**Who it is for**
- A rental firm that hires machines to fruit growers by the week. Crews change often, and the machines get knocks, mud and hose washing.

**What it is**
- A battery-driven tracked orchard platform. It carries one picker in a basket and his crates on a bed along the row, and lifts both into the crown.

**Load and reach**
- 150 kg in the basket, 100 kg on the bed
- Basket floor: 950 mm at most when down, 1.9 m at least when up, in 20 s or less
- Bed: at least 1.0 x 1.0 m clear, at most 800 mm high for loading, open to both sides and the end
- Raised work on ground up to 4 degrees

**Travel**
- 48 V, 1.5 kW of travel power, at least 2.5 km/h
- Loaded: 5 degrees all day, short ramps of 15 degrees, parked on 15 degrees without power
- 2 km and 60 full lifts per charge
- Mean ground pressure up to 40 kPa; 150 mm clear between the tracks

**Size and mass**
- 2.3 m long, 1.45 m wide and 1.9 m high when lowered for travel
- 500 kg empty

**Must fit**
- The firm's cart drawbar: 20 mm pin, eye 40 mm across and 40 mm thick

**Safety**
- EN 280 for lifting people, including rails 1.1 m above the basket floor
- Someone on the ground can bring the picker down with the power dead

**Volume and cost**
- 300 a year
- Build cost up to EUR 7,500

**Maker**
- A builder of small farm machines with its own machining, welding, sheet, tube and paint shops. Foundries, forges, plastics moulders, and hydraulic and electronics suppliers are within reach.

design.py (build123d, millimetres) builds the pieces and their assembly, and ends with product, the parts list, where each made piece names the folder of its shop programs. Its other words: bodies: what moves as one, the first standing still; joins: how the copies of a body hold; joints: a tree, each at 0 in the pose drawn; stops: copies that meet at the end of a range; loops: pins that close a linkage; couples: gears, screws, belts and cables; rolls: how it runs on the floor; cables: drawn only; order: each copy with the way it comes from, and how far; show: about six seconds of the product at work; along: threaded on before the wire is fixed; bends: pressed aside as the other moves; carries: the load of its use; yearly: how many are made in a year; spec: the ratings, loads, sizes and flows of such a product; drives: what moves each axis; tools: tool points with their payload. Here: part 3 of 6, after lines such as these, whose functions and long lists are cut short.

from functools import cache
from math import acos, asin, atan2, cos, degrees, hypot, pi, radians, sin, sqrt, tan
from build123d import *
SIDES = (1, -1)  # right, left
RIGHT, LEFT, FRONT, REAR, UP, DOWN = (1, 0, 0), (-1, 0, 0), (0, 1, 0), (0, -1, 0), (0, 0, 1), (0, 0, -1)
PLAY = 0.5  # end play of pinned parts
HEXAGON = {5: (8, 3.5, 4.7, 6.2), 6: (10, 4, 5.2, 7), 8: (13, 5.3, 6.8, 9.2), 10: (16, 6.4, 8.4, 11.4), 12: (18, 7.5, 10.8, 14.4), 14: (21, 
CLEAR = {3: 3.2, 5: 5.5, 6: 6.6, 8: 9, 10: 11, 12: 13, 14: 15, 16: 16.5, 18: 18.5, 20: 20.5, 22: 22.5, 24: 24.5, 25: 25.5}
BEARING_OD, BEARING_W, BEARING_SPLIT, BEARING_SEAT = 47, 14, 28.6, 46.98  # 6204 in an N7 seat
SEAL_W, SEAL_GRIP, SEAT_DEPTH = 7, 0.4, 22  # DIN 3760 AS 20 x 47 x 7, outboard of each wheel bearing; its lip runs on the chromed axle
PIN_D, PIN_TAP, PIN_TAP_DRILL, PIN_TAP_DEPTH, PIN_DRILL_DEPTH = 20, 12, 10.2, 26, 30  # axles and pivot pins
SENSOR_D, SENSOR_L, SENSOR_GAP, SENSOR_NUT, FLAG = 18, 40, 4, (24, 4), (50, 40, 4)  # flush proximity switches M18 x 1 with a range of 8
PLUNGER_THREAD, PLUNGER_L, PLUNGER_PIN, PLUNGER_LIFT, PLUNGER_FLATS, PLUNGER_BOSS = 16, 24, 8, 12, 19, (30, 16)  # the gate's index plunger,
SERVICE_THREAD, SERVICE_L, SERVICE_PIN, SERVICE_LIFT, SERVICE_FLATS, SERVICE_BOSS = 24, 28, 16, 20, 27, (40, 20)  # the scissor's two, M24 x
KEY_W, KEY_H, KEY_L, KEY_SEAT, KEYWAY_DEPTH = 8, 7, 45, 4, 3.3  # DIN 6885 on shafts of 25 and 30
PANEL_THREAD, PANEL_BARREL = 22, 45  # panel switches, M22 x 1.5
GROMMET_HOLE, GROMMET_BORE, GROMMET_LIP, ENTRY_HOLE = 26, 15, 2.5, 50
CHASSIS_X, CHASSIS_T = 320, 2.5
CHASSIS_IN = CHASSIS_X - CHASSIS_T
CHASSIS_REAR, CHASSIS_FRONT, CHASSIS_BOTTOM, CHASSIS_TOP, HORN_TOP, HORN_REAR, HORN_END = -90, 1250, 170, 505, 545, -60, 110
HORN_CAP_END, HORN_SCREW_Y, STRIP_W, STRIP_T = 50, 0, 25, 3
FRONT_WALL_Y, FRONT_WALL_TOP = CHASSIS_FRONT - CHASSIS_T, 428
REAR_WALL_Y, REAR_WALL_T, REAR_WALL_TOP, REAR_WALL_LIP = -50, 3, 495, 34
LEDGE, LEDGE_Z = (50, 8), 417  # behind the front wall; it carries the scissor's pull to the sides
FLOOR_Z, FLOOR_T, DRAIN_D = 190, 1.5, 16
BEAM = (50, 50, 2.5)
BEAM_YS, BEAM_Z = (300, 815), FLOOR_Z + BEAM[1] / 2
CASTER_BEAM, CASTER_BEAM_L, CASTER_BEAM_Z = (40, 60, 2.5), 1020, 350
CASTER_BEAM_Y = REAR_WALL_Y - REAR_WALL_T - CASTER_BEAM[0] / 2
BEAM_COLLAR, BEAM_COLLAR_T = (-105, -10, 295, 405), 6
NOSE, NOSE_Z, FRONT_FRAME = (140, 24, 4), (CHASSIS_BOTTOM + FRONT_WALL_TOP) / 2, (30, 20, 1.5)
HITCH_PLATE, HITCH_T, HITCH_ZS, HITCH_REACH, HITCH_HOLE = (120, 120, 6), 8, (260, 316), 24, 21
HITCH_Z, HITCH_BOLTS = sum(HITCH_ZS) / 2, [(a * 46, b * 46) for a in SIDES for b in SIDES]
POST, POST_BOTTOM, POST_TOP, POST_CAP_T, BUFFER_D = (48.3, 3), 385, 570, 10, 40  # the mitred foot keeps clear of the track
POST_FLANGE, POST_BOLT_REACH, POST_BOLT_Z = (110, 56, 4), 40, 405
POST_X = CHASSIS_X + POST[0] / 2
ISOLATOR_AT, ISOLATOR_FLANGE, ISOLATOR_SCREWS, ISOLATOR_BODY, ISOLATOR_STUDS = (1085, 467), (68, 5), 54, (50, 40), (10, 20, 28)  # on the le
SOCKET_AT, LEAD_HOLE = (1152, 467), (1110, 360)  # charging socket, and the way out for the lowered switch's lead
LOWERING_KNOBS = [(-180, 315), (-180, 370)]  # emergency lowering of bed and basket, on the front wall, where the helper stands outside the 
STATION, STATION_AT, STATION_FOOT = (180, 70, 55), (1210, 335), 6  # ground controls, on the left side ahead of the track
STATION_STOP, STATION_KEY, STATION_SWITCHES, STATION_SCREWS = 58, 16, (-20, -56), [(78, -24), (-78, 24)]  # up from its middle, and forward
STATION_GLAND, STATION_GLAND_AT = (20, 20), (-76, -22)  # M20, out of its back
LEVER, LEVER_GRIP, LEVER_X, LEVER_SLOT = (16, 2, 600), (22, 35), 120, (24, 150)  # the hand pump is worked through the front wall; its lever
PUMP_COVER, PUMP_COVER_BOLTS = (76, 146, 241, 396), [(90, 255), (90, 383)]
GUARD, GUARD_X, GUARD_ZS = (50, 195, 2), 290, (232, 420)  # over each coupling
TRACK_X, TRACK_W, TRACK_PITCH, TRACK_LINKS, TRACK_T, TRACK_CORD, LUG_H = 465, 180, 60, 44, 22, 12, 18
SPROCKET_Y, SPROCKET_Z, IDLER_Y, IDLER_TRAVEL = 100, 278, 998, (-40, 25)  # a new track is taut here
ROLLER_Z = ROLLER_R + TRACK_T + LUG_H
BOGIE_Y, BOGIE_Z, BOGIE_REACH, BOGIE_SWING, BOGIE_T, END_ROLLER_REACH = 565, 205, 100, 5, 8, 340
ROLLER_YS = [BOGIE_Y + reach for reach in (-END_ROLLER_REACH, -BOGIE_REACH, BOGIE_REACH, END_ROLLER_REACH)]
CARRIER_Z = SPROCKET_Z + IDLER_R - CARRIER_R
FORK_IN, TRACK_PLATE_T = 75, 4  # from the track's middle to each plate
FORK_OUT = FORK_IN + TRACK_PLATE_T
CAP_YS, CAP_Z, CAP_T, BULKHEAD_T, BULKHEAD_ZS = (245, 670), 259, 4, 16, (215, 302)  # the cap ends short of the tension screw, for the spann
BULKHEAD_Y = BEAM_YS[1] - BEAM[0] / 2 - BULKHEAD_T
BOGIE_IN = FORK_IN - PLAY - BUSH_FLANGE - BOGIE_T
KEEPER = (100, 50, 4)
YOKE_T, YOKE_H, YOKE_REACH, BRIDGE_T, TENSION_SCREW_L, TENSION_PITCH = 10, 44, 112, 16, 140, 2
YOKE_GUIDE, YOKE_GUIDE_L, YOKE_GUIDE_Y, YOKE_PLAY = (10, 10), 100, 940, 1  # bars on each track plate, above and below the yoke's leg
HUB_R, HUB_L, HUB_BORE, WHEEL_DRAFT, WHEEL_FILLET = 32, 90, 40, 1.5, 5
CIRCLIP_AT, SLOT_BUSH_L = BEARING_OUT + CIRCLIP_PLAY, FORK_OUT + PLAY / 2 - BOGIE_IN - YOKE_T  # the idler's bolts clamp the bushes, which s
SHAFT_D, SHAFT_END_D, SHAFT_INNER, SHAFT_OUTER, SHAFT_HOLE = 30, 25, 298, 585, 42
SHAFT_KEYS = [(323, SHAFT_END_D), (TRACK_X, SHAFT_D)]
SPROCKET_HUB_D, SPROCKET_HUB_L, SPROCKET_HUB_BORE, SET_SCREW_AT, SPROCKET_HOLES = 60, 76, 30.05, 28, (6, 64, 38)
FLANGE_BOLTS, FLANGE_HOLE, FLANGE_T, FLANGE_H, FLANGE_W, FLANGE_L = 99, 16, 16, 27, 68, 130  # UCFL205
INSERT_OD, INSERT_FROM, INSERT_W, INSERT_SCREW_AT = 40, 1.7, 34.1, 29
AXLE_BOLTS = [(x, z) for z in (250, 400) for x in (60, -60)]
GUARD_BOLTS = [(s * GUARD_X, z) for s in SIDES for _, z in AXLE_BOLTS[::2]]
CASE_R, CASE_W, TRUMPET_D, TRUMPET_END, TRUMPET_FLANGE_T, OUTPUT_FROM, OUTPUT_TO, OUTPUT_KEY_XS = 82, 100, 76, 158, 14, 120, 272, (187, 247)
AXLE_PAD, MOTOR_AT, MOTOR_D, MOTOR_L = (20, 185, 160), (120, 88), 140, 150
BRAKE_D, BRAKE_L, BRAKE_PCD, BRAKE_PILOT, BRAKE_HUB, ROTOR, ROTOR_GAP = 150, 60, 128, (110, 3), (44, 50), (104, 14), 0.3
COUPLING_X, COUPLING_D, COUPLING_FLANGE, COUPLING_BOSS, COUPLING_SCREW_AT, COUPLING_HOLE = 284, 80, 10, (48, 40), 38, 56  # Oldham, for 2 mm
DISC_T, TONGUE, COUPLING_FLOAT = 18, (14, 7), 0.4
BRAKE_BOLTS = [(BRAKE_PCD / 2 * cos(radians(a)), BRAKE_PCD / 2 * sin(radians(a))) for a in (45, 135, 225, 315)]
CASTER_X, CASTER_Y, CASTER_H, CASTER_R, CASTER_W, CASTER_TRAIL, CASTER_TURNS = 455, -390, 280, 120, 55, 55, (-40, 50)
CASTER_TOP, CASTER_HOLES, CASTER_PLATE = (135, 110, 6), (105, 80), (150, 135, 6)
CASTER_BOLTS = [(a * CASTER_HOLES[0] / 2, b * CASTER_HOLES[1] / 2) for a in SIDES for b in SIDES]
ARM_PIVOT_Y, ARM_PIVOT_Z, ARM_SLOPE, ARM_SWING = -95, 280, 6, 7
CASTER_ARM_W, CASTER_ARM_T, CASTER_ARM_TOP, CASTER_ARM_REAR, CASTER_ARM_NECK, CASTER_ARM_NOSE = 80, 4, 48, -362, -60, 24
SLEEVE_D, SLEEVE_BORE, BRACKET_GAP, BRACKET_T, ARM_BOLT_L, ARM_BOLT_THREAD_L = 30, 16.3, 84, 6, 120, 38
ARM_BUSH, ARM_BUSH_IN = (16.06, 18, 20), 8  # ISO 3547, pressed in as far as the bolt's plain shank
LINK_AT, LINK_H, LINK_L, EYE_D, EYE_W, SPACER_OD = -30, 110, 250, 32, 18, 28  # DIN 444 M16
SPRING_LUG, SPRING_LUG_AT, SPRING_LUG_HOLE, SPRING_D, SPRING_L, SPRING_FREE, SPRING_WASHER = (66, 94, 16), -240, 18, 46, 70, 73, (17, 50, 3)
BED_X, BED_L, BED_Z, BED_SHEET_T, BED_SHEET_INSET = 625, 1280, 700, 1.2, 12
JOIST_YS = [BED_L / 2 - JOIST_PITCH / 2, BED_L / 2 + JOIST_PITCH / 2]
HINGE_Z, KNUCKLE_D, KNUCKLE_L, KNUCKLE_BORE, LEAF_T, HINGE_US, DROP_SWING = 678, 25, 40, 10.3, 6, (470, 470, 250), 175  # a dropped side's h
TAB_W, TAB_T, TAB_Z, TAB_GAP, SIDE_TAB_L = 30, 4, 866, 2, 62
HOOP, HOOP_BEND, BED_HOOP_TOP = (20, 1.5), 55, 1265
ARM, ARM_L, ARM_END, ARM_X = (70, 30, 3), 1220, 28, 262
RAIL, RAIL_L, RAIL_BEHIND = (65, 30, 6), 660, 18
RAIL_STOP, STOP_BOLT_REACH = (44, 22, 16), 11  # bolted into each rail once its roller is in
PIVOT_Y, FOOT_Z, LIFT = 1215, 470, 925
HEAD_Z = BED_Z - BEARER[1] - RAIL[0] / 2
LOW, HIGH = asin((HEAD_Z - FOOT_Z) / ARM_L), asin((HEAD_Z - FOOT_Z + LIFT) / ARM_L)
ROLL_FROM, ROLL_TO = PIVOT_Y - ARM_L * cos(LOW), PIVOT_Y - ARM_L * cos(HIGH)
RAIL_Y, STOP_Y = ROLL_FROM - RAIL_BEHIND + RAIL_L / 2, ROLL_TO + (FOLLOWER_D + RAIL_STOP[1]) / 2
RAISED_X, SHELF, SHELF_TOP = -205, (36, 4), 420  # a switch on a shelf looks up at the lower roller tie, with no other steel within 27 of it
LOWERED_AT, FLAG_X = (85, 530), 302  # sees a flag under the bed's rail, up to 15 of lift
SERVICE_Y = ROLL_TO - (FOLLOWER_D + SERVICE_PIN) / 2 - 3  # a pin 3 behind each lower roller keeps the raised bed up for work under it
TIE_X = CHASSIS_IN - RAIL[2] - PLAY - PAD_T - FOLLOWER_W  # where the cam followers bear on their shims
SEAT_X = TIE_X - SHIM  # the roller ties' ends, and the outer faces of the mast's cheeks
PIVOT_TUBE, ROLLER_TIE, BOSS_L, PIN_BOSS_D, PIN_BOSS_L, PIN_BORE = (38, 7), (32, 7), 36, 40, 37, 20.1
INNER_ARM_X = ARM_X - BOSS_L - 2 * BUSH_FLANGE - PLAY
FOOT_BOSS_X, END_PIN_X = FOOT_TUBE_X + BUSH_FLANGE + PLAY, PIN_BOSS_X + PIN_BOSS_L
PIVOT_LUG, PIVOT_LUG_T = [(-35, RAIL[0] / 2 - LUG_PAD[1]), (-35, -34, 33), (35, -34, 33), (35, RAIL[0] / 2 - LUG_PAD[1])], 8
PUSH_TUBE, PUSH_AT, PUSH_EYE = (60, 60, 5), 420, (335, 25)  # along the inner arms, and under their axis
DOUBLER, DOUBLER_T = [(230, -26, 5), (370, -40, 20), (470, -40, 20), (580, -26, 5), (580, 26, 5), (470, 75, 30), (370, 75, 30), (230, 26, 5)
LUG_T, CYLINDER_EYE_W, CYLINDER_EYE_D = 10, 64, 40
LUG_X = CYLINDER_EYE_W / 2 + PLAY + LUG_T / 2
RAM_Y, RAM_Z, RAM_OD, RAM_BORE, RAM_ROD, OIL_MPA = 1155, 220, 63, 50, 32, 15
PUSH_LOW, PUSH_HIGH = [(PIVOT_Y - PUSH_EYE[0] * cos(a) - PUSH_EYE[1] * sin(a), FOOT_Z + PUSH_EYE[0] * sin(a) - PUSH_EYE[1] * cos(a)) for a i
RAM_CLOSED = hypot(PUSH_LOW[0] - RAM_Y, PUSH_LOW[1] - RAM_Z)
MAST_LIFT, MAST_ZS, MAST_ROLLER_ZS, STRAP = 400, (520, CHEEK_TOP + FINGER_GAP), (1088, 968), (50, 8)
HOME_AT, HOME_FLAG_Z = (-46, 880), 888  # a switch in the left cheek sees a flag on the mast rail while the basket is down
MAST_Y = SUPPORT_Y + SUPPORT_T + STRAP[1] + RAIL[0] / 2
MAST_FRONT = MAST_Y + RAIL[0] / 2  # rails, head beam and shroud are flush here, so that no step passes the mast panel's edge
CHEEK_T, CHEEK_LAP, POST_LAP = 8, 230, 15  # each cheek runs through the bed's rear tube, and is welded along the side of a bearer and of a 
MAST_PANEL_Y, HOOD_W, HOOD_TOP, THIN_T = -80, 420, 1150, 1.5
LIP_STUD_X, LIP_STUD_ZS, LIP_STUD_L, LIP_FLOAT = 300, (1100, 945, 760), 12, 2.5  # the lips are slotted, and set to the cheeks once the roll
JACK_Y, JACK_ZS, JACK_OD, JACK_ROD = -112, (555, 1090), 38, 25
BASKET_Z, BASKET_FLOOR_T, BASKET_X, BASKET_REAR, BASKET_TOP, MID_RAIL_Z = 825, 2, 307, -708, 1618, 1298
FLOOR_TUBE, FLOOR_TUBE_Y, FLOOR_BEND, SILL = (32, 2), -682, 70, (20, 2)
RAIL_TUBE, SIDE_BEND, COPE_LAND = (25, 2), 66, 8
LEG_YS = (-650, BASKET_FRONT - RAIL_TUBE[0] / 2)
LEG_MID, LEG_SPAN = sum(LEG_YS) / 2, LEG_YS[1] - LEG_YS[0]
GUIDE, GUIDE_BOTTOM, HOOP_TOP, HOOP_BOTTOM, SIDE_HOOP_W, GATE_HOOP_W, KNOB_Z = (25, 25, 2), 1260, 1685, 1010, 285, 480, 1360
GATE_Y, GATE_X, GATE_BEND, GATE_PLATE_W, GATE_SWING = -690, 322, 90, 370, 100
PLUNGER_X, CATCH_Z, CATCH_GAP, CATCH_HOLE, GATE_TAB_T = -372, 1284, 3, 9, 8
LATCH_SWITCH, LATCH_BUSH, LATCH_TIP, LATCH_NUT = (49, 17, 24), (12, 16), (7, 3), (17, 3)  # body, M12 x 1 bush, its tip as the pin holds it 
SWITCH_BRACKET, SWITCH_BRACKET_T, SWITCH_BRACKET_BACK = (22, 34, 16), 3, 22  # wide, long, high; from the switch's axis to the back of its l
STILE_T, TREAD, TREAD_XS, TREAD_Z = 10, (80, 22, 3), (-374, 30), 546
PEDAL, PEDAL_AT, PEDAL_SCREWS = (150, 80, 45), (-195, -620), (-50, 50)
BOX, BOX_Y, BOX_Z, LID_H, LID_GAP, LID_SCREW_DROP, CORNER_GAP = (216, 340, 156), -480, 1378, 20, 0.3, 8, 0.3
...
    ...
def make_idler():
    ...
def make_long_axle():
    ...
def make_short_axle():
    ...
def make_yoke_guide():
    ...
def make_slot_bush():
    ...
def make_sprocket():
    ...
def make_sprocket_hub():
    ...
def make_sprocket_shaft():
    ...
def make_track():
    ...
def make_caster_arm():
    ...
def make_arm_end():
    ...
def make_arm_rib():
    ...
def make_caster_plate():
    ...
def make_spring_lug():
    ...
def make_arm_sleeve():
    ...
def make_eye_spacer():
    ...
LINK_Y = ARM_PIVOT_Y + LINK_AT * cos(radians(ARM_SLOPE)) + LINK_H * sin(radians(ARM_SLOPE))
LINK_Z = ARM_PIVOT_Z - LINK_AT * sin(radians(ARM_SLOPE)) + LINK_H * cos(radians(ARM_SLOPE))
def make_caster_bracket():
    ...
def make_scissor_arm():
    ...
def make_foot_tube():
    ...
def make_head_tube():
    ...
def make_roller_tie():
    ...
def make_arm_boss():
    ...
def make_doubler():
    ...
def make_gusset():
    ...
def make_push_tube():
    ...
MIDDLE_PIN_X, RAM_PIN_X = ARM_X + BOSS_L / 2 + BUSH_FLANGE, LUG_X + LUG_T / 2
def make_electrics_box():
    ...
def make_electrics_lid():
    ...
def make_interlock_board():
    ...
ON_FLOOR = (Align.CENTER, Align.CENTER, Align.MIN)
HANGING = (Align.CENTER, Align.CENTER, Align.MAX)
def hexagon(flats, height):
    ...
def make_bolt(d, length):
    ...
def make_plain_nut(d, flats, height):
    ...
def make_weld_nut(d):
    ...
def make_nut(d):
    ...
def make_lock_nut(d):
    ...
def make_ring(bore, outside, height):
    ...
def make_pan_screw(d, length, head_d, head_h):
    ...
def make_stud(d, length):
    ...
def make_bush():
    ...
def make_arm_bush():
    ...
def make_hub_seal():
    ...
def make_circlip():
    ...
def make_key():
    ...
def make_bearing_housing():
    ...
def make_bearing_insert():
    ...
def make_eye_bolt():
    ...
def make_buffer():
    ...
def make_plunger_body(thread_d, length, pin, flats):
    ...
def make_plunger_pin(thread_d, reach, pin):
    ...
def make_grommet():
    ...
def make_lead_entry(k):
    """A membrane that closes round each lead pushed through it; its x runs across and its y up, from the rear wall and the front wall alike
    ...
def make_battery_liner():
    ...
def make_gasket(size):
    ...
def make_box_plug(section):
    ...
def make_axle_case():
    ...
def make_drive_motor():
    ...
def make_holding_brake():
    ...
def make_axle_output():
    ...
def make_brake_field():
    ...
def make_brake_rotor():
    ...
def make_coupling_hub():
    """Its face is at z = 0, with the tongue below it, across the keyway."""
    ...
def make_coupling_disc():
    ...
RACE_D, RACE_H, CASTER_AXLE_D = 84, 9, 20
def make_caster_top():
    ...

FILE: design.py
@cache
def make_caster_fork():
    top, axle, gap = -CASTER_TOP[2] - RACE_H - 0.1, CASTER_R - CASTER_H, CASTER_W + 10
    leg = [(-42, top), (42, top), (42, top - 30, 20), (CASTER_TRAIL + 26, axle + 20, 30), (CASTER_TRAIL + 26, axle - 26, 22), (CASTER_TRAIL - 22, axle - 26, 22), (-42, top - 30, 20)]
    with BuildPart() as part:
        extrude(contour(leg, Plane.YZ), gap / 2 + 6, both=True)
        with Locations((0, 0, top - 12)):
            Box(gap, 4 * CASTER_R, CASTER_H, align=HANGING, mode=Mode.SUBTRACT)
        with Locations((0, 0, top)):
            Hole(12.1, 12)
        with Locations(Plane((0, CASTER_TRAIL, axle), z_dir=RIGHT)):
            Cylinder(CASTER_AXLE_D / 2, gap + 44)
        for e in SIDES:
            with Locations(Plane((e * (gap / 2 + 6), CASTER_TRAIL, axle), z_dir=(e, 0, 0))):
                add(hexagon(30, 13))
    return part.part


TYRE_T = 22


@cache
def make_caster_wheel():
    r, w = CASTER_R - TYRE_T, CASTER_W / 2
    half = [(r, w), (r - 8, w), (r - 12, 6, 4), (30, 6, 4), (26, w + 4.5), (CASTER_AXLE_D / 2 + 0.05, w + 4.5)]
    return turned(half + [(x, -z, *rest) for x, z, *rest in reversed(half)])


@cache
def make_caster_tyre():
    r, w = CASTER_R - TYRE_T, CASTER_W / 2
    return turned([(r, -w), (CASTER_R, -w, 12), (CASTER_R, w, 12), (r, w)])


GLAND_GAP, ROD_FOOT, PORT_AT, PORT_H = 45, 45, 62, 20  # of a closed cylinder: barrel to rod eye, base eye to rod, base eye to port


def cylinder_barrel(outside, rod, closed, port):
    with BuildPart() as part:
        Cylinder(CYLINDER_EYE_D / 2, CYLINDER_EYE_W, rotation=(0, 90, 0))
        revolve(contour([(0, 14), (outside / 2 - 6, 14), (outside / 2, 24), (outside / 2, closed - GLAND_GAP, 3), (rod / 2 + 0.05, closed - GLAND_GAP), (rod / 2 + 0.05, ROD_FOOT), (0, ROD_FOOT)], Plane.XZ), Axis.Z)
        with Locations(Plane((0, 0, PORT_AT), z_dir=port).offset(outside / 2 + PORT_H)):
            Cylinder(11, PORT_H + 4, align=HANGING)  # G 1/4 port with hose-burst valve
        with Locations(Plane.YZ):
            Hole(PIN_BORE / 2)
    return part.part


def cylinder_rod(rod, closed):
    with BuildPart() as part:
        Cylinder(CYLINDER_EYE_D / 2, CYLINDER_EYE_W, rotation=(0, 90, 0))
        Cylinder(rod / 2, closed - ROD_FOOT, align=HANGING)
        with Locations(Plane.YZ):
            Hole(PIN_BORE / 2)
    return part.part


@cache
def make_lift_barrel():
    return cylinder_barrel(RAM_OD, RAM_ROD, RAM_CLOSED, RIGHT)


@cache
def make_lift_rod():
    return cylinder_rod(RAM_ROD, RAM_CLOSED)


@cache
def make_jack_barrel():
    return cylinder_barrel(JACK_OD, JACK_ROD, JACK_ZS[1] - JACK_ZS[0], FRONT)


@cache
def make_jack_rod():
    return cylinder_rod(JACK_ROD, JACK_ZS[1] - JACK_ZS[0])


@cache
def make_pump_manifold():
    with BuildPart() as part:
        Box(*MANIFOLD, align=ON_FLOOR)
        with Locations(*[(-MANIFOLD[0] / 2 - 22, e * 21, 100) for e in SIDES]):
            Box(44, 36, 36)  # valve coils, DIN 43650
        with Locations((-MANIFOLD[0] / 2 - 37, 0, 35)):
            Box(74, 60, 50)  # hand pump
        with Locations((LEVER_X - PACK_X, 15, 60)):
            Box(14, 24, 20, align=ON_FLOOR)
        with Locations(Plane((LEVER_X - PACK_X, 62, 80), z_dir=FRONT)):
            Cylinder(LEVER[0] / 2 + 3, 60, align=HANGING)  # the lever's socket
            Hole(LEVER[0] / 2 + 0.2, 40)
        with Locations(*[(x, 0, MANIFOLD[2]) for x in PUMP_OUTLET_XS]):
            Cylinder(10, 14, align=ON_FLOOR)  # G 1/4 outlets
        with Locations(*[(PUMP_OUTLET_XS[0], e * HAND_VALVE_Y, MANIFOLD[2]) for e in SIDES]):
            Cylinder(HAND_VALVE[0] / 2, HAND_VALVE[1], align=ON_FLOOR)  # a manual lowering valve for each cylinder
        with Locations(*[Plane((e * PACK_BOLT_REACH, 0, 0), z_dir=DOWN) for e in SIDES]):
            Hole(10 / 2, 22)
    return part.part


@cache
def make_pump_motor():
    diameter, length = PUMP_MOTOR
    with BuildPart() as part:
        revolve(contour([(0, 0), (diameter / 2, 0), (diameter / 2, length, 10), (0, length)], Plane.XZ), Axis.Z)
        with Locations((-diameter / 2 - 20, 0, length - 60)):
            Cylinder(25, 70)  # start relay
    return part.part


@cache
def make_oil_tank():
    with BuildPart() as part:
        Box(*TANK, align=(Align.CENTER, Align.MAX, Align.CENTER))
        fillet(part.edges().filter_by(Axis.Y), 20)
        with Locations((0, -50, TANK[2] / 2)):
            Cylinder(18, 22, align=ON_FLOOR)  # filler and breather
    return part.part


@cache
def make_pump_lever():
    (diameter, wall, length), (grip, out) = LEVER, LEVER_GRIP
    r = diameter / 2
    return turned([(r - wall, -length), (r, -length), (r, 0), (grip / 2, 0), (grip / 2, out, 6), (0, out), (0, 0), (r - wall, 0)])


@cache
def make_battery():
    with BuildPart() as part:
        Box(*BATTERY, align=ON_FLOOR)
        fillet(part.edges().filter_by(Axis.Z), 6)
        with Locations(*[(BATTERY_POLES[0], e * BATTERY_POLES[1], BATTERY[2]) for e in SIDES]):
            Cylinder(9, POLE_H, align=ON_FLOOR)
    return part.part


@cache
def make_unit(size):
    """A boxed electrical unit on a foot with two ears."""
    length, width, height = size
    ears = 4 * UNIT_EAR
    with BuildPart() as part:
        Box(length, width, UNIT_FOOT, align=ON_FLOOR)
        Box(length - ears * (length >= width), width - ears * (length < width), height, align=ON_FLOOR)
        with Locations(*ear_holes(size)):
            Hole(CLEAR[5] / 2)
    return part.part


def panel_device(head):
    """An M22 panel device; head is the half section of what stands in front of the panel."""
    return turned([(0, -PANEL_BARREL), (PANEL_THREAD / 2, -PANEL_BARREL), (PANEL_THREAD / 2, 0), *head])


MUSHROOM = [(15, 0), (15, 12), (10, 12), (10, 22), (20, 22), (20, 34, 8), (0, 34)]


@cache
def make_stop_button():
    return panel_device(MUSHROOM)


@cache
def make_lowering_knob():
    return panel_device([(15, 0), (15, 6), (6, 6), (6, 18), (17, 22), (17, 30, 3), (0, 30)])


@cache
def make_push_button():
    return panel_device([(15, 0), (15, 10, 2), (11, 10), (11, 13, 1), (0, 13)])


@cache
def make_battery_gauge():
    return panel_device([(22, 0), (22, 6, 2), (0, 6)])


@cache
def make_charging_socket():
    return panel_device([(18, 0), (18, 16, 3), (0, 16)])


@cache
def make_sounder():
    return panel_device([(15, 0), (15, 8, 2), (0, 8)])


@cache
def make_isolator():
    (side, thickness), (body, depth), (stud, stud_l, pitch) = ISOLATOR_FLANGE, ISOLATOR_BODY, ISOLATOR_STUDS
    with BuildPart() as part:
        with BuildSketch():
            RectangleRounded(side, side, 6)
        extrude(amount=thickness)
        revolve(contour([(0, -depth), (body / 2, -depth), (body / 2, 16, 4), (0, 16)], Plane.XZ), Axis.Z)
        with Locations((0, 0, 16)):
            Box(46, 12, 18, align=ON_FLOOR)
        with Locations(*[(0, e * pitch / 2, -depth) for e in SIDES]):
            Cylinder(stud / 2, stud_l, align=HANGING)  # M10 studs, under rubber boots
        with GridLocations(ISOLATOR_SCREWS, ISOLATOR_SCREWS, 2, 2):
            Hole(CLEAR[5] / 2)
    return part.part


@cache
def make_station_case():
    with BuildPart() as part:
        Box(*STATION, align=ON_FLOOR)
        fillet(part.edges().filter_by(Axis.Z), 8)
        for up, grip in ((STATION_KEY, (22, 3, 36)), *[(up, (8, 26, 24)) for up in STATION_SWITCHES]):
            with Locations((up, 0, STATION[2])):
                Cylinder(15, 12, align=ON_FLOOR)
                Box(*grip, align=ON_FLOOR)
        with Locations(STATION_GLAND_AT):
            Cylinder(STATION_GLAND[0] / 2, STATION_GLAND[1], align=HANGING)
        with Locations(*[(*spot, STATION[2]) for spot in STATION_SCREWS]):
            CounterBoreHole(CLEAR[5] / 2, CLEAR[10] / 2, STATION[2] - STATION_FOOT)
    return part.part


@cache
def make_station_stop():
    return turned([(0, 0), *MUSHROOM])


@cache
def make_turn_switch(bezel, grip):
    with BuildPart() as part:
        add(panel_device([(bezel / 2, 0), (bezel / 2, 12, 2), (0, 12)]))
        with Locations((0, 0, 12)):
            Box(*grip, align=ON_FLOOR)
    return part.part


@cache
def make_proximity_switch():
    return make_stud(SENSOR_D, SENSOR_L)


@cache
def make_latch_switch():
    bush, bush_l = LATCH_BUSH
    with BuildPart() as part:
        Cylinder(bush / 2, bush_l, align=HANGING)
        with Locations((0, 0, -bush_l)):
            Box(*LATCH_SWITCH, align=HANGING)
        Hole(LATCH_TIP[0] / 2 + 0.05, bush_l)
    return part.part


@cache
def make_switch_tip():
    return make_stud(LATCH_TIP[0], LATCH_BUSH[1])


STICK_BALL, STICK_BALL_Z = 12, 16


@cache
def make_joystick_base():
    boot = STICK_HOLE / 2 - 1
    with BuildPart() as part:
        Box(STICK_SCREWS + 14, STICK_SCREWS + 14, STICK_BODY_H, align=HANGING)
        revolve(contour([(0, 0), (boot, 0), (boot, 10, 2), (boot - 4, 12), (boot - 2, 16), (boot - 6, STICK_BALL_Z + 5), (0, STICK_BALL_Z + 5)], Plane.XZ), Axis.Z)
        with Locations((0, 0, STICK_BALL_Z)):
            Sphere(STICK_BALL + 0.05, mode=Mode.SUBTRACT)
        with GridLocations(STICK_SCREWS, STICK_SCREWS, 2, 2):
            Hole(5 / 2, 12)
    return part.part


@cache
def make_joystick_lever():
    top = STICK_H - STICK_BALL_Z
    with BuildPart() as part:
        revolve(contour([(0, 0), (6, 0), (6, 44), (9, 50), (15, top - 36, 60), (14, top, 8), (0, top)], Plane.XZ), Axis.Z)
        Sphere(STICK_BALL)
    return part.part


@cache
def make_foot_switch():
    length, width, height = PEDAL
    with BuildPart() as part:
        extrude(contour([(-length / 2, 0), (length / 2, 0), (length / 2, 14, 5), (-10, height, 80), (-length / 2, height, 8)], Plane.XZ), width / 2, both=True)
        with Locations(*[Plane((x, 0, 0), z_dir=DOWN) for x in PEDAL_SCREWS]):
            Hole(5 / 2, 12)
    return part.part


# ---------------------------------------------------------------- places

def at(x, y, z, way=UP, across=None):
    """A place whose z points along way, and whose x points across."""
    return Plane((x, y, z), x_dir=across, z_dir=way).location


def lengthwise(x, y=0, z=0):
    """For a plate drawn in (y, z), or a tube that runs across."""
    return at(x, y, z, RIGHT, FRONT)


def crosswise(y, x=0, z=0):
    """For a plate drawn in (x, z), or a tube that runs along."""
    return at(x, y, z, REAR, RIGHT)


def outward(side, x, y, z):
    return at(side * x, y, z, (side, 0, 0), UP)


def both_ends(x, y, z, reach):
    """Two places on a line across the machine, facing away from each other."""
    return [at(x + e * reach, y, z, (e, 0, 0), UP) for e in SIDES]


def rail_place(side, z):
    return at(side * CHASSIS_IN, RAIL_Y, z, FRONT, (0, 0, -side))


def standing(x, y, z, across):
    return at(x, y, z, UP, across)


ROLLERS = [(s * TRACK_X, y, ROLLER_Z) for s in SIDES for y in ROLLER_YS]
CARRIERS = [(s * TRACK_X, BOGIE_Y, CARRIER_Z) for s in SIDES]
IDLERS = [(s * TRACK_X, IDLER_Y, SPROCKET_Z) for s in SIDES]
BOGIES = [(s * TRACK_X, BOGIE_Y, BOGIE_Z) for s in SIDES]
END_ROLLERS, BOGIE_ROLLERS = [ROLLERS[k] for k in (0, 3, 4, 7)], [ROLLERS[k] for k in (1, 2, 5, 6)]
WHEELS = END_ROLLERS + CARRIERS + BOGIE_ROLLERS + IDLERS
SHAFTS = [outward(s, 0, SPROCKET_Y, SPROCKET_Z) for s in SIDES]
OUTPUTS = [shaft * Rotation(0, 0, 90) for shaft in SHAFTS]
KEYS = [frame * at(d / 2 - KEY_SEAT, 0, z, RIGHT, UP) for shaft, output in zip(SHAFTS, OUTPUTS)
        for frame, z, d in (*[(output, z, SHAFT_END_D) for z in OUTPUT_KEY_XS], *[(shaft, z, d) for z, d in SHAFT_KEYS])]
COUPLING_HUBS = [frame * at(0, 0, COUPLING_X + e * (DISC_T / 2 + COUPLING_FLOAT), (0, 0, e), RIGHT) for frames, e in ((SHAFTS, 1), (OUTPUTS, -1)) for frame in frames]
OUTER_FLANGES, INNER_FLANGES = [[shaft * at(0, 0, TRACK_X + e * FORK_OUT, (0, 0, e), RIGHT) for shaft in SHAFTS] for e in SIDES]
FLANGES = OUTER_FLANGES + INNER_FLANGES
INNER_ARMS = lengthwise(0, PIVOT_Y, FOOT_Z) * Rotation(0, 0, 180 - degrees(LOW))  # x along the arms, y down, z across
OUTER_ARMS = lengthwise(0, PIVOT_Y, HEAD_Z) * Rotation(0, 0, 180 + degrees(LOW))
SCISSOR = [(INNER_ARMS, INNER_ARM_X), (OUTER_ARMS, ARM_X)]
MIDDLE = (0, PIVOT_Y - ARM_L / 2 * cos(LOW), (FOOT_Z + HEAD_Z) / 2)
PINS = [((0, PIVOT_Y, FOOT_Z), END_PIN_X), ((0, PIVOT_Y, HEAD_Z), END_PIN_X), (MIDDLE, MIDDLE_PIN_X),
        ((0, RAM_Y, RAM_Z), RAM_PIN_X), ((0, *PUSH_LOW), RAM_PIN_X), ((0, JACK_Y, JACK_ZS[0]), RAM_PIN_X), ((0, JACK_Y, JACK_ZS[1]), RAM_PIN_X)]
CASTER_ARMS = [lengthwise(s * CASTER_X, ARM_PIVOT_Y, ARM_PIVOT_Z) * Rotation(0, 0, -ARM_SLOPE) for s in SIDES]
LINKS = [arm * at(0, LINK_H, 0, RIGHT, UP) for arm in CASTER_ARMS]  # z along the eye bolt, toward its eye
SPRING_FROM, LINK_WAY = SPRING_LUG_AT + SPRING_LUG[2] / 2, (0, -cos(radians(ARM_SLOPE)), sin(radians(ARM_SLOPE)))
FORKS = [Location((s * CASTER_X, CASTER_Y, CASTER_H), (0, 0, turn)) for s, turn in zip(SIDES, CASTER_TURNS)]
CASTER_WHEELS = [fork * lengthwise(0, CASTER_TRAIL, CASTER_R - CASTER_H) for fork in FORKS]
CASTER_PINS = [(s, y, z) for s in SIDES for y, z in ((ARM_PIVOT_Y, ARM_PIVOT_Z), (LINK_Y, LINK_Z))]
BRACKET_OUT = BRACKET_GAP / 2 + BRACKET_T
DROP_SIDES = [standing(BED_X, BED_L / 2, 0, REAR), standing(-BED_X, BED_L / 2, 0, FRONT), standing(0, BED_L, 0, RIGHT)]  # x along the side, y outward
DROP_HINGES = [side * at(e * u, KNUCKLE_D / 2, HINGE_Z, (e, 0, 0), FRONT) for side, u in zip(DROP_SIDES, HINGE_US) for e in SIDES]
LATCHES = [(s * (BED_X + TAB_W / 2), BED_L / 2 + end * (BED_L - TAB_W) / 2, end) for s in SIDES for end in (-1, 1)]
GUIDE_X, GATE_GUIDE_Y = BASKET_X - (RAIL_TUBE[0] + GUIDE[0]) / 2, GATE_Y + (RAIL_TUBE[0] + GUIDE[0]) / 2
BACK_GUIDE_Y = LEG_YS[1] - (RAIL_TUBE[0] + GUIDE[0]) / 2
GUIDES = [*[standing(s * GUIDE_X, LEG_MID + e * SIDE_HOOP_W / 2, 0, (-s, 0, 0)) for s in SIDES for e in SIDES], *[standing(e * GATE_HOOP_W / 2, GATE_GUIDE_Y, 0, FRONT) for e in SIDES],
          *[standing(-e * GATE_HOOP_W / 2, BACK_GUIDE_Y, 0, (e, 0, 0)) for e in SIDES]]
HOOP_RAIL_YS = (GATE_GUIDE_Y - HOOP[0], BACK_GUIDE_Y + HOOP[0])  # each rail lies along the outside of its hoop
HOOP_RAIL_ENDS = [*[at(s * (GUIDE_X + HOOP[0]), LEG_MID + e * (LEG_SPAN + 20) / 2, HOOP_TOP, (0, e, 0)) for s in SIDES for e in SIDES],
                  *[end for y in HOOP_RAIL_YS for end in both_ends(0, y, HOOP_TOP, GUIDE_X)]]
GATE_TAB_Z = CATCH_Z + LEAF_T / 2 + CATCH_GAP + GATE_TAB_T / 2
PLUNGER_Z = GATE_TAB_Z + GATE_TAB_T / 2 + PLUNGER_BOSS[1]
GATE_PLUNGER, SERVICE_LOCKS = at(PLUNGER_X, GATE_Y, PLUNGER_Z), [outward(s, CHASSIS_X + SERVICE_BOSS[1], SERVICE_Y, FOOT_Z) for s in SIDES]
PIN_TIP_Z, SWITCH_BRACKET_Z = PLUNGER_Z - PLUNGER_L - PLUNGER_LIFT, CATCH_Z - LEAF_T / 2 - SWITCH_BRACKET[2]
FLOOR_TUBE_Z = BASKET_Z - BASKET_FLOOR_T - FLOOR_TUBE[0] / 2
STILE_Y = FLOOR_TUBE_Y - FLOOR_TUBE[0] / 2 - STILE_T / 2
PACK_Z = FLOOR_Z + BEAM[1]
BATTERIES = [(s * (BATTERY_GAP + BATTERY[0]) / 2, BATTERY_Y + e * (BATTERY_GAP + BATTERY[1]) / 2, s) for s in SIDES for e in SIDES]
BOXES = [(BOX, BOX_X, BOX_Y, BOX_Z), (CASE, CASE_X, CASE_Y, FLOOR_Z)]
LID_SCREWS = [at(x0 + x, y0 + y, z0 + size[2] - LID_SCREW_DROP, way) for size, x0, y0, z0 in BOXES for x, y, way in lid_screws(size)]
ON_LID = [at(BOX_X + x, BOX_Y + y, LID_Z) for x, y in (STOP_AT, GAUGE_AT, *LIFT_SWITCHES, SOUNDER_AT)]
ON_FACE = [at(BOX_X + x, BOX_Y + BOX[1] / 2, BOX_Z + z, FRONT, UP) for x, z in (KEY_AT, *BUTTONS)]
ISOLATOR, SOCKET, STATION_PLACE = [outward(-1, CHASSIS_X, *spot) for spot in (ISOLATOR_AT, SOCKET_AT, STATION_AT)]
KNOBS = [at(x, CHASSIS_FRONT, z, FRONT, UP) for x, z in LOWERING_KNOBS]
ENTRY_PLACES = [crosswise(CASE_Y + end * CASE[1] / 2 - THIN_T * (end > 0), CASE_X + x, FLOOR_Z + CASE_PORT_Z) for x, end in CASE_PORTS]
LEVER_PLACE, MOTOR_PLACE = outward(-1, CHASSIS_X, FRONT_WALL_Y - BEAM[0] / 2, BEAM_Z), lengthwise(CASE_W / 2, SPROCKET_Y + MOTOR_AT[0], SPROCKET_Z + MOTOR_AT[1])
LIP_STUDS = [at(s * LIP_STUD_X, MAST_FRONT, z, FRONT, UP) for s in SIDES for z in LIP_STUD_ZS]
WEB_X, NOSE_Y = CHASSIS_IN - RAIL[2], CHASSIS_FRONT + NOSE[1]
SCISSOR_FOLLOWERS = [end for z in (HEAD_Z, FOOT_Z) for end in both_ends(0, ROLL_FROM, z, TIE_X)]
MAST_FOLLOWERS = [outward(s, TIE_X, MAST_Y, z) for s in SIDES for z in MAST_ROLLER_ZS]
SWITCHES = [at(RAISED_X, ROLL_TO, FOOT_Z - ROLLER_TIE[0] / 2 - SENSOR_GAP), at(-FLAG_X - FLAG[2] / 2 - SENSOR_GAP, *LOWERED_AT, RIGHT),  # z is where each looks
            at(FLAG[2] / 2 + SENSOR_GAP - FLAG_X, *HOME_AT, LEFT)]
SWITCH_NUTS = [at(RAISED_X, ROLL_TO, SHELF_TOP), at(RAISED_X, ROLL_TO, SHELF_TOP - SHELF[1], DOWN), outward(-1, CHASSIS_X, *LOWERED_AT), at(-CHASSIS_IN, *LOWERED_AT, RIGHT, FRONT),
               outward(-1, SEAT_X, *HOME_AT), at(CHEEK_T - SEAT_X, *HOME_AT, RIGHT)]
HITCH_SPOTS = [at(x, NOSE_Y, HITCH_Z + z, FRONT) for x, z in HITCH_BOLTS]
COVER_SPOTS = [at(x, CHASSIS_FRONT, z, FRONT) for x, z in PUMP_COVER_BOLTS]
HORN_SPOTS = [at(s * (CHASSIS_IN - STRIP_W / 2), HORN_SCREW_Y, HORN_TOP, UP, FRONT) for s in SIDES]
POST_SPOTS = [outward(s, CHASSIS_X, y + e * POST_BOLT_REACH, POST_BOLT_Z) for s in SIDES for y in JOIST_YS for e in SIDES]
STICK = (BOX_X + STICK_AT[0], BOX_Y + STICK_AT[1], LID_Z - THIN_T)
BOARD_X, BOARD_Y, BOARD_Z = CASE_X + BOARD_AT[0], CASE_Y + BOARD_AT[1], FLOOR_Z + STANDOFF[1]


def behind(depth):
    """The far face of a wall or stack, looking away from it."""
    return at(0, 0, -depth, DOWN)


def unit_place(name):
    return at(CASE_X + UNITS[name][0][0], CASE_Y + UNITS[name][0][1], CASE_FLOOR)


if __name__ == "__main__":
    assembly = Compound(children=[
        at(0, 0, FLOOR_Z - FLOOR_T / 2) * make_chassis_floor(),  # Chassis floor-1
        lengthwise(CHASSIS_X - CHASSIS_T / 2) * make_right_side(),  # Right side-1
        lengthwise(CHASSIS_T / 2 - CHASSIS_X) * make_left_side(),  # Left side-1
        at(0, REAR_WALL_Y, 0) * make_rear_wall(),  # Rear wall-1
        crosswise(CHASSIS_FRONT - CHASSIS_T / 2) * make_front_wall(),  # Front wall-1
        at(0, 0, LEDGE_Z) * make_front_ledge(),  # Front ledge-1
        *[at(s * CHASSIS_IN, 0, FRONT_WALL_TOP - STRIP_T / 2, (0, 0, -s), (-s, 0, 0)) * make_side_ledge() for s in SIDES],  # Side ledge
        *[at(s * (CHASSIS_IN - STRIP_W / 2), 0, HORN_TOP - STRIP_T / 2) * make_horn_cap() for s in SIDES],  # Horn cap
        *[standing(s * (CHASSIS_X - FRONT_FRAME[0] / 2), CHASSIS_FRONT + FRONT_FRAME[1] / 2, NOSE_Z, (s, 0, 0)) * make_front_post() for s in SIDES],  # Front post
        *[at(s * (CHASSIS_X + NOSE[0] / 2) / 2, CHASSIS_FRONT + FRONT_FRAME[1] / 2, z - e * FRONT_FRAME[0] / 2, (s, 0, 0), (0, 0, e)) * make_front_rail() for s in SIDES for e, z in zip(SIDES, (FRONT_WALL_TOP, CHASSIS_BOTTOM))],  # Front rail
        standing(0, NOSE_Y, NOSE_Z, LEFT) * make_nose_plate(),  # Nose plate-1
        crosswise(NOSE_Y + HITCH_PLATE[2] / 2, 0, HITCH_Z) * make_hitch_plate(),  # Hitch plate-1
        *[at(0, NOSE_Y + HITCH_PLATE[2], z) * make_hitch_lug() for z in HITCH_ZS],  # Hitch lug
        *[spot * at(0, 0, HITCH_PLATE[2]) * make_bolt(8, 20) for spot in HITCH_SPOTS],  # Hitch bolt
        crosswise(CHASSIS_FRONT + CHASSIS_T / 2) * make_pump_cover(),  # Pump cover-1
        *[spot * at(0, 0, CHASSIS_T) * make_bolt(8, 16) for spot in COVER_SPOTS],  # Cover bolt
        *[spot * make_bolt(8, 16) for spot in HORN_SPOTS],  # Horn screw
        *[spot * behind(t) * make_weld_nut(8) for spots, t in ((HITCH_SPOTS, NOSE[2]), (COVER_SPOTS, CHASSIS_T), (HORN_SPOTS, STRIP_T)) for spot in spots],  # Chassis nut
        *[lengthwise(0, y, BEAM_Z) * make_cross_beam() for y in BEAM_YS],  # Cross beam
        lengthwise(0, FRONT_WALL_Y - BEAM[0] / 2, BEAM_Z) * make_front_beam(),  # Front beam-1
        lengthwise(0, CASTER_BEAM_Y, CASTER_BEAM_Z) * make_caster_beam(),  # Caster beam-1
        *[lengthwise(s * (CHASSIS_X + BEAM_COLLAR_T / 2)) * make_beam_collar() for s in SIDES],  # Beam collar
        lengthwise(STOOL_X, PACK_Y, BEAM_Z) * make_pack_stool(),  # Pack stool-1
        *[at(PACK_X + e * PACK_BOLT_REACH, PACK_Y, BEAM_Z) * make_beam_sleeve() for e in SIDES],  # Beam sleeve
        *[at(s * CASTER_BEAM_L / 2, CASTER_BEAM_Y, CASTER_BEAM_Z, (s, 0, 0), FRONT) * make_box_plug(CASTER_BEAM) for s in SIDES],  # Beam plug
        *[at(s * BAY[0] / 2, BATTERY_Y, FLOOR_Z, (0, -s, 0), (s, 0, 0)) * make_battery_fence() for s in SIDES],  # Battery fence
        *[lengthwise(s * LUG_X) * make_ram_lug() for s in SIDES],  # Ram lug
        *[standing(s * POST_X, y, (POST_BOTTOM + POST_TOP) / 2, (-s, 0, 0)) * make_rest_post() for s in SIDES for y in JOIST_YS],  # Rest post
        *[lengthwise(s * (CHASSIS_X + POST_FLANGE[2] / 2), y, POST_BOLT_Z) * make_post_flange() for s in SIDES for y in JOIST_YS],  # Post flange
        *[spot * at(0, 0, POST_FLANGE[2]) * make_bolt(8, 20) for spot in POST_SPOTS],  # Post bolt

        *[spot * behind(CHASSIS_T) * make_lock_nut(8) for spot in POST_SPOTS],  # Post nut
        *[at(s * POST_X, y, POST_TOP + POST_CAP_T / 2) * make_post_cap() for s in SIDES for y in JOIST_YS],  # Post cap
        *[at(s * POST_X, y, POST_TOP + POST_CAP_T) * make_buffer() for s in SIDES for y in JOIST_YS],  # Buffer
        *[rail_place(s, FOOT_Z) * make_service_rail() for s in SIDES],  # Service rail
        *[spot * at(0, 0, -SERVICE_BOSS[1] / 2) * make_service_boss() for spot in SERVICE_LOCKS],  # Service boss
        *[spot * make_plunger_body(SERVICE_THREAD, SERVICE_L, SERVICE_PIN, SERVICE_FLATS) for spot in SERVICE_LOCKS],  # Service lock
        *[spot * at(0, 0, SERVICE_LIFT) * make_plunger_pin(SERVICE_THREAD, SERVICE_L + SERVICE_LIFT, SERVICE_PIN) for spot in SERVICE_LOCKS],  # Service pin
        at(0, ROLL_TO, SHELF_TOP - SHELF[1] / 2) * make_switch_shelf(),  # Switch shelf-1
        *[rail_place(s, HEAD_Z) * make_roller_rail() for s in SIDES],  # Roller rail
        *[outward(s, WEB_X - RAIL_STOP[2] / 2, STOP_Y, z) * make_rail_stop() for z in (FOOT_Z, HEAD_Z) for s in SIDES],  # Rail stop
        *[outward(s, x, STOP_Y, z + e * STOP_BOLT_REACH) * make_bolt(8, 20) for x, z in ((CHASSIS_X, FOOT_Z), (CHASSIS_IN, HEAD_Z)) for s in SIDES for e in SIDES],  # Stop bolt
        *[lengthwise(s * (FOOT_BOSS_X + 1.5 * PIVOT_LUG_T)) * make_foot_lug() for s in SIDES],  # Foot lug
        *[lengthwise(s * (FOOT_BOSS_X + END_PIN_X) / 2, PIVOT_Y, FOOT_Z) * make_foot_boss() for s in SIDES],  # Foot boss
        *[lengthwise(s * (TRACK_X + e * (FORK_IN + TRACK_PLATE_T / 2))) * make_track_plate() for e in (-1, 1) for s in SIDES],  # Track plate
        *[lengthwise(s * TRACK_X, y, BEAM_Z) * make_track_tie() for s in SIDES for y in BEAM_YS],  # Track tie
        *[at(s * TRACK_X, 0, CAP_Z + CAP_T / 2) * make_track_cap() for s in SIDES],  # Track cap
        *[crosswise(BULKHEAD_Y + BULKHEAD_T / 2, s * TRACK_X) * make_bulkhead() for s in SIDES],  # Bulkhead
        *[crosswise(YOKE_GUIDE_Y, s * (TRACK_X + e * (FORK_IN - YOKE_GUIDE[0] / 2)), SPROCKET_Z + h * ((YOKE_H + YOKE_GUIDE[1]) / 2 + YOKE_PLAY)) * make_yoke_guide() for e in (-1, 1) for s in SIDES for h in SIDES],  # Yoke guide
        *[lengthwise(s * (CASTER_X + e * (BRACKET_GAP + BRACKET_T) / 2)) * make_caster_bracket() for e in (-1, 1) for s in SIDES],  # Caster bracket

        *[lengthwise(*spot) * make_roller() for spot in END_ROLLERS + BOGIE_ROLLERS],  # Roller
        *[lengthwise(*spot) * make_carrier_roller() for spot in CARRIERS],  # Carrier roller
        *[lengthwise(*spot) * make_idler() for spot in IDLERS],  # Idler
        *[end * make_ring(BEARING_SPLIT, BEARING_OD, BEARING_W) for spot in WHEELS for end in both_ends(*spot, HUB_L / 2 - SEAT_DEPTH)],  # Outer ring
        *[end * make_ring(PIN_D, BEARING_SPLIT, BEARING_W) for spot in WHEELS for end in both_ends(*spot, HUB_L / 2 - SEAT_DEPTH)],  # Inner ring
        *[end * make_hub_seal() for spot in WHEELS for end in both_ends(*spot, HUB_L / 2)],  # Hub seal
        *[lengthwise(*spot) * make_long_axle() for spot in END_ROLLERS + CARRIERS + BOGIES],  # Long axle
        *[lengthwise(*spot) * make_short_axle() for spot in BOGIE_ROLLERS + IDLERS],  # Short axle
        *[end * make_circlip() for spot in WHEELS for end in both_ends(*spot, CIRCLIP_AT)],  # Circlip
        *[end * make_slot_bush() for spot in IDLERS for end in both_ends(*spot, BOGIE_IN + YOKE_T + SLOT_BUSH_L / 2)],  # Slot bush
        *[lengthwise(x + e * (BOGIE_IN + BOGIE_T / 2), y, z) * make_bogie_plate() for x, y, z in BOGIES for e in SIDES],  # Bogie plate
        *[end * make_bush() for spot in BOGIES for end in both_ends(*spot, BOGIE_IN + BOGIE_T)],  # Bush
        *[lengthwise(x + e * (BOGIE_IN + YOKE_T / 2), y, z) * make_yoke_leg() for x, y, z in IDLERS for e in SIDES],  # Yoke leg
        *[crosswise(y - YOKE_REACH - BRIDGE_T / 2, x, z) * make_yoke_bridge() for x, y, z in IDLERS],  # Yoke bridge
        *[end * make_keeper() for spot in BOGIES for end in both_ends(*spot, FORK_OUT + KEEPER[2] / 2)],  # Keeper
        *[lengthwise(x + e * (FORK_OUT + PLAY / 2 + KEEPER[2] / 2), y, z) * make_keeper() for x, y, z in IDLERS for e in SIDES],  # Keeper
        *[end * make_bolt(12, 25) for spot in END_ROLLERS + CARRIERS for end in both_ends(*spot, FORK_OUT)],  # Axle bolt
        *[end * make_bolt(12, 25) for spot in BOGIE_ROLLERS for end in both_ends(*spot, BOGIE_IN + BOGIE_T)],  # Axle bolt
        *[end * make_bolt(12, 40) for spot in IDLERS for end in both_ends(*spot, FORK_OUT + PLAY / 2 + KEEPER[2])],  # Idler bolt
        *[end * make_bolt(12, 25) for spot in BOGIES for end in both_ends(*spot, FORK_OUT + KEEPER[2])],  # Axle bolt
        *[crosswise(y - YOKE_REACH - BRIDGE_T - TENSION_SCREW_L, x, z) * make_bolt(16, TENSION_SCREW_L) for x, y, z in IDLERS],  # Tension screw
        *[crosswise(BULKHEAD_Y, x, z) * make_nut(16) for x, _, z in IDLERS],  # Nut M16
        *[lengthwise(s * TRACK_X) * make_track() for s in SIDES],  # Track

        lengthwise(0, SPROCKET_Y, SPROCKET_Z) * make_axle_case(),  # Axle case-1
        MOTOR_PLACE * make_drive_motor(),  # Drive motor-1
        MOTOR_PLACE * at(0, 0, MOTOR_L) * make_holding_brake(),  # Holding brake-1
        *[output * make_axle_output() for output in OUTPUTS],  # Axle output
        *[at(x, REAR_WALL_Y - REAR_WALL_T, z, REAR) * make_bolt(10, 20) for x, z in AXLE_BOLTS],  # Case bolt
        *[shaft * at(0, 0, TRUMPET_END) * make_brake_field() for shaft in SHAFTS],  # Brake field
        *[output * at(0, 0, TRUMPET_END) * make_brake_rotor() for output in OUTPUTS],  # Brake rotor
        *[shaft * at(x, y, TRUMPET_END + BRAKE_L) * make_bolt(8, 70) for shaft in SHAFTS for x, y in BRAKE_BOLTS],  # Brake bolt
        *[hub * make_coupling_hub() for hub in COUPLING_HUBS],  # Coupling hub
        *[hub * at(SHAFT_END_D / 2 - KEY_SEAT + KEY_H + 8, 0, COUPLING_SCREW_AT, RIGHT) * make_stud(6, 8) for hub in COUPLING_HUBS],  # Coupling screw
        *[shaft * at(0, 0, COUPLING_X) * make_coupling_disc() for shaft in SHAFTS],  # Coupling disc
        *[at(s * GUARD_X, REAR_WALL_Y, 0) * make_coupling_guard() for s in SIDES],  # Coupling guard
        *[crosswise(REAR_WALL_Y - REAR_WALL_T, x, z) * make_bolt(10, 20) for x, z in GUARD_BOLTS],  # Guard bolt
        *[at(x, REAR_WALL_Y + GUARD[2], z, FRONT, RIGHT) * make_lock_nut(10) for x, z in GUARD_BOLTS],  # Guard nut
        *[shaft * make_sprocket_shaft() for shaft in SHAFTS],  # Sprocket shaft
        *[seat * make_key() for seat in KEYS],  # Key
        *[shaft * at(0, 0, TRACK_X) * make_sprocket() for shaft in SHAFTS],  # Sprocket
        *[shaft * at(0, 0, TRACK_X) * make_sprocket_hub() for shaft in SHAFTS],  # Sprocket hub
        *[shaft * at(-SHAFT_D / 2 - 16, 0, TRACK_X + SET_SCREW_AT, LEFT) * make_stud(8, 16) for shaft in SHAFTS],  # Hub set screw
        *[flange * make_bearing_housing() for flange in FLANGES],  # Bearing housing
        *[flange * at(0, 0, INSERT_FROM) * make_bearing_insert() for flange in FLANGES],  # Bearing insert
        *[flange * at(SHAFT_END_D / 2 + 8, 0, INSERT_FROM + INSERT_SCREW_AT, RIGHT) * make_stud(6, 8) for flange in FLANGES],  # Insert screw
        *[flange * at(e * FLANGE_BOLTS / 2, 0, FLANGE_T) * make_bolt(14, 40) for flange in OUTER_FLANGES for e in SIDES],  # Flange bolt
        *[flange * at(e * FLANGE_BOLTS / 2, 0, -TRACK_PLATE_T, DOWN) * make_bolt(14, 40) for flange in INNER_FLANGES for e in SIDES],  # Flange bolt
        *[flange * at(e * FLANGE_BOLTS / 2, 0, -TRACK_PLATE_T, DOWN) * make_lock_nut(14) for flange in OUTER_FLANGES for e in SIDES],  # Lock nut M14
        *[flange * at(e * FLANGE_BOLTS / 2, 0, FLANGE_T) * make_lock_nut(14) for flange in INNER_FLANGES for e in SIDES],  # Lock nut M14

        *[arm * make_caster_arm() for arm in CASTER_ARMS],  # Caster arm
        *[arm * at(CASTER_ARM_REAR + CASTER_ARM_T / 2, 0, 0, LEFT, UP) * make_arm_end() for arm in CASTER_ARMS],  # Arm end
        *[arm * at(SPRING_LUG_AT, 0, 0, LEFT, UP) * make_spring_lug() for arm in CASTER_ARMS],  # Spring lug
        *[arm * at(SPRING_LUG_AT + e * (SPRING_LUG[2] - CASTER_ARM_T) / 2, 0, 0, LEFT, UP) * make_arm_rib() for arm in CASTER_ARMS for e in SIDES],  # Arm rib
        *[arm * make_arm_sleeve() for arm in CASTER_ARMS],  # Arm sleeve
        *[arm * at(0, 0, e * ((BRACKET_GAP - PLAY) / 2 - ARM_BUSH_IN), (0, 0, e)) * make_arm_bush() for arm in CASTER_ARMS for e in SIDES],  # Arm bush
        *[at(s * CASTER_X, CASTER_Y, CASTER_H + CASTER_PLATE[2] / 2) * make_caster_plate() for s in SIDES],  # Caster plate
        *[link * at(0, 0, LINK_AT) * make_eye_bolt() for link in LINKS],  # Eye bolt
        *[end * make_eye_spacer() for s in SIDES for end in both_ends(s * CASTER_X, LINK_Y, LINK_Z, (BRACKET_GAP + PLAY + EYE_W) / 4)],  # Eye spacer
        *[link * at(0, 0, SPRING_FROM) * make_ring(17, SPRING_D, SPRING_L) for link in LINKS],  # Caster spring
        *[link * at(0, 0, SPRING_FROM + SPRING_L) * make_ring(*SPRING_WASHER) for link in LINKS],  # Spring washer
        *[link * at(0, 0, SPRING_FROM + SPRING_L + SPRING_WASHER[2] + k * HEXAGON[16][2]) * make_nut(16) for link in LINKS for k in (0, 1)],  # Nut M16
        *[link * at(0, 0, SPRING_FROM) * behind(SPRING_LUG[2]) * make_lock_nut(16) for link in LINKS],  # Lock nut M16
        *[outward(s, CASTER_X + BRACKET_OUT, y, z) * make_bolt(16, ARM_BOLT_L) for s, y, z in CASTER_PINS],  # Arm bolt
        *[outward(s, CASTER_X - BRACKET_OUT, y, z) * behind(0) * make_lock_nut(16) for s, y, z in CASTER_PINS],  # Lock nut M16
        *[at(s * CASTER_X, CASTER_Y, CASTER_H) * make_caster_top() for s in SIDES],  # Caster top
        *[fork * make_caster_fork() for fork in FORKS],  # Caster fork
        *[axle * make_caster_wheel() for axle in CASTER_WHEELS],  # Caster wheel
        *[axle * make_caster_tyre() for axle in CASTER_WHEELS],  # Caster tyre
        *[at(s * CASTER_X + x, CASTER_Y + y, CASTER_H - CASTER_TOP[2], DOWN) * make_bolt(10, 25) for s in SIDES for x, y in CASTER_BOLTS],  # Caster bolt
        *[at(s * CASTER_X + x, CASTER_Y + y, CASTER_H + CASTER_PLATE[2], UP, FRONT) * make_lock_nut(10) for s in SIDES for x, y in CASTER_BOLTS],  # Lock nut M10

        *[at(x, y, FLOOR_Z, UP, (s, 0, 0)) * make_battery() for x, y, s in BATTERIES],  # Battery
        at(0, BATTERY_Y, FLOOR_Z + FENCE[1] - LINER[1]) * make_battery_liner(),  # Battery liner-1
        at(0, BATTERY_Y, FLOOR_Z + BATTERY[2] + CLAMP[2] / 2) * make_battery_clamp(),  # Battery clamp-1
        *[at(0, y, FLOOR_Z + CLAMP_ROD_L - 16) * make_stud(8, CLAMP_ROD_L) for y in BEAM_YS],  # Clamp rod
        *[at(0, y, z, way) * make_lock_nut(8) for z, way in ((FLOOR_Z + BATTERY[2] + CLAMP[2], UP), (FLOOR_Z - FLOOR_T, DOWN)) for y in BEAM_YS],  # Lock nut M8
        at(PACK_X, PACK_Y, PACK_Z) * make_pump_manifold(),  # Pump manifold-1
        at(PACK_X, PACK_Y + MANIFOLD[1] / 2, PACK_Z + PACK_AXIS, FRONT, RIGHT) * make_pump_motor(),  # Pump motor-1
        at(PACK_X, PACK_Y - MANIFOLD[1] / 2, PACK_Z + PACK_AXIS) * make_oil_tank(),  # Oil tank-1
        *[at(PACK_X + e * PACK_BOLT_REACH, PACK_Y, FLOOR_Z - FLOOR_T, DOWN) * make_bolt(10, 70) for e in SIDES],  # Pack bolt
        LEVER_PLACE * at(0, 0, GROMMET_LIP) * make_pump_lever(),  # Pump lever-1
        at(CASE_X, CASE_Y, FLOOR_Z) * make_electrics_box(),  # Electrics box-1
        at(CASE_X, CASE_Y, FLOOR_Z + CASE[2] + LID_RISE, DOWN, RIGHT) * make_electrics_lid(),  # Electrics lid-1
        at(CASE_X, CASE_Y, FLOOR_Z + CASE[2] + LID_RISE - THIN_T) * make_gasket(CASE),  # Electrics gasket-1
        unit_place("Controller") * make_unit(UNITS["Controller"][1]),  # Controller-1
        unit_place("Converter") * make_unit(UNITS["Converter"][1]),  # Converter-1
        unit_place("Contactor") * make_unit(UNITS["Contactor"][1]),  # Contactor-1
        unit_place("Fuse") * make_unit(UNITS["Fuse"][1]),  # Fuse-1
        unit_place("Tilt switch") * make_unit(UNITS["Tilt switch"][1]),  # Tilt switch-1
        *[at(CASE_X + x, CASE_Y + y, CASE_FLOOR + UNIT_FOOT) * make_pan_screw(5, 16, 9.5, 3.7) for x, y in CASE_BOLTS],  # Unit screw
        *[at(CASE_X + x, CASE_Y + y, FLOOR_Z - FLOOR_T, DOWN) * make_lock_nut(5) for x, y in CASE_BOLTS],  # Lock nut M5
        at(BOARD_X, BOARD_Y, BOARD_Z) * make_interlock_board(),  # Interlock board-1
        *[at(BOARD_X + x, BOARD_Y + y, FLOOR_Z) * make_ring(3, *STANDOFF) for x, y in BOARD_HOLES],  # Standoff
        *[at(BOARD_X + x, BOARD_Y + y, BOARD_Z + BOARD[2]) * make_pan_screw(3, 6, 5.6, 2.4) for x, y in BOARD_HOLES],  # Board screw
        ENTRY_PLACES[0] * make_lead_entry(0),  # Drive entry-1
        ENTRY_PLACES[1] * make_lead_entry(1),  # Battery entry-1
        ENTRY_PLACES[2] * make_lead_entry(2),  # Panel entry-1
        ENTRY_PLACES[3] * make_lead_entry(3),  # Harness entry-1
        *[spot * make_grommet() for spot in (outward(-1, CHASSIS_X, *LEAD_HOLE), LEVER_PLACE)],  # Wall grommet
        *[spot * make_proximity_switch() for spot in SWITCHES],  # Proximity switch
        *[spot * make_plain_nut(SENSOR_D, *SENSOR_NUT) for spot in SWITCH_NUTS],  # Switch nut
        lengthwise(-FLAG_X, LOWERED_AT[0], HEAD_Z - (RAIL[0] + FLAG[1]) / 2) * make_switch_flag(),  # Switch flag-1
        lengthwise(-FLAG_X, MAST_Y + (RAIL[0] + FLAG[0]) / 2, HOME_FLAG_Z) * make_switch_flag(),  # Switch flag-2

        *[frame * at(ARM_L / 2, 0, s * x, RIGHT, FRONT) * make_scissor_arm() for frame, x in SCISSOR for s in SIDES],  # Scissor arm
        *[frame * at(ARM_L / 2, 0, s * x) * make_arm_boss() for frame, x in SCISSOR for s in SIDES],  # Arm boss
        INNER_ARMS * make_foot_tube(),  # Foot tube-1
        OUTER_ARMS * make_head_tube(),  # Head tube-1
        *[frame * at(ARM_L, 0, 0) * make_roller_tie() for frame, _ in SCISSOR],  # Roller tie
        *[INNER_ARMS * at(0, 0, s * (INNER_ARM_X - (ARM[1] + DOUBLER_T) / 2)) * make_doubler() for s in SIDES],  # Doubler
        *[INNER_ARMS * at(PIVOT_TUBE[0] / 2, 0, s * (INNER_ARM_X - ARM[1] / 2), (0, s, 0), RIGHT) * make_gusset() for s in SIDES],  # Gusset
        INNER_ARMS * at(PUSH_AT, 0, 0) * make_push_tube(),  # Push tube-1
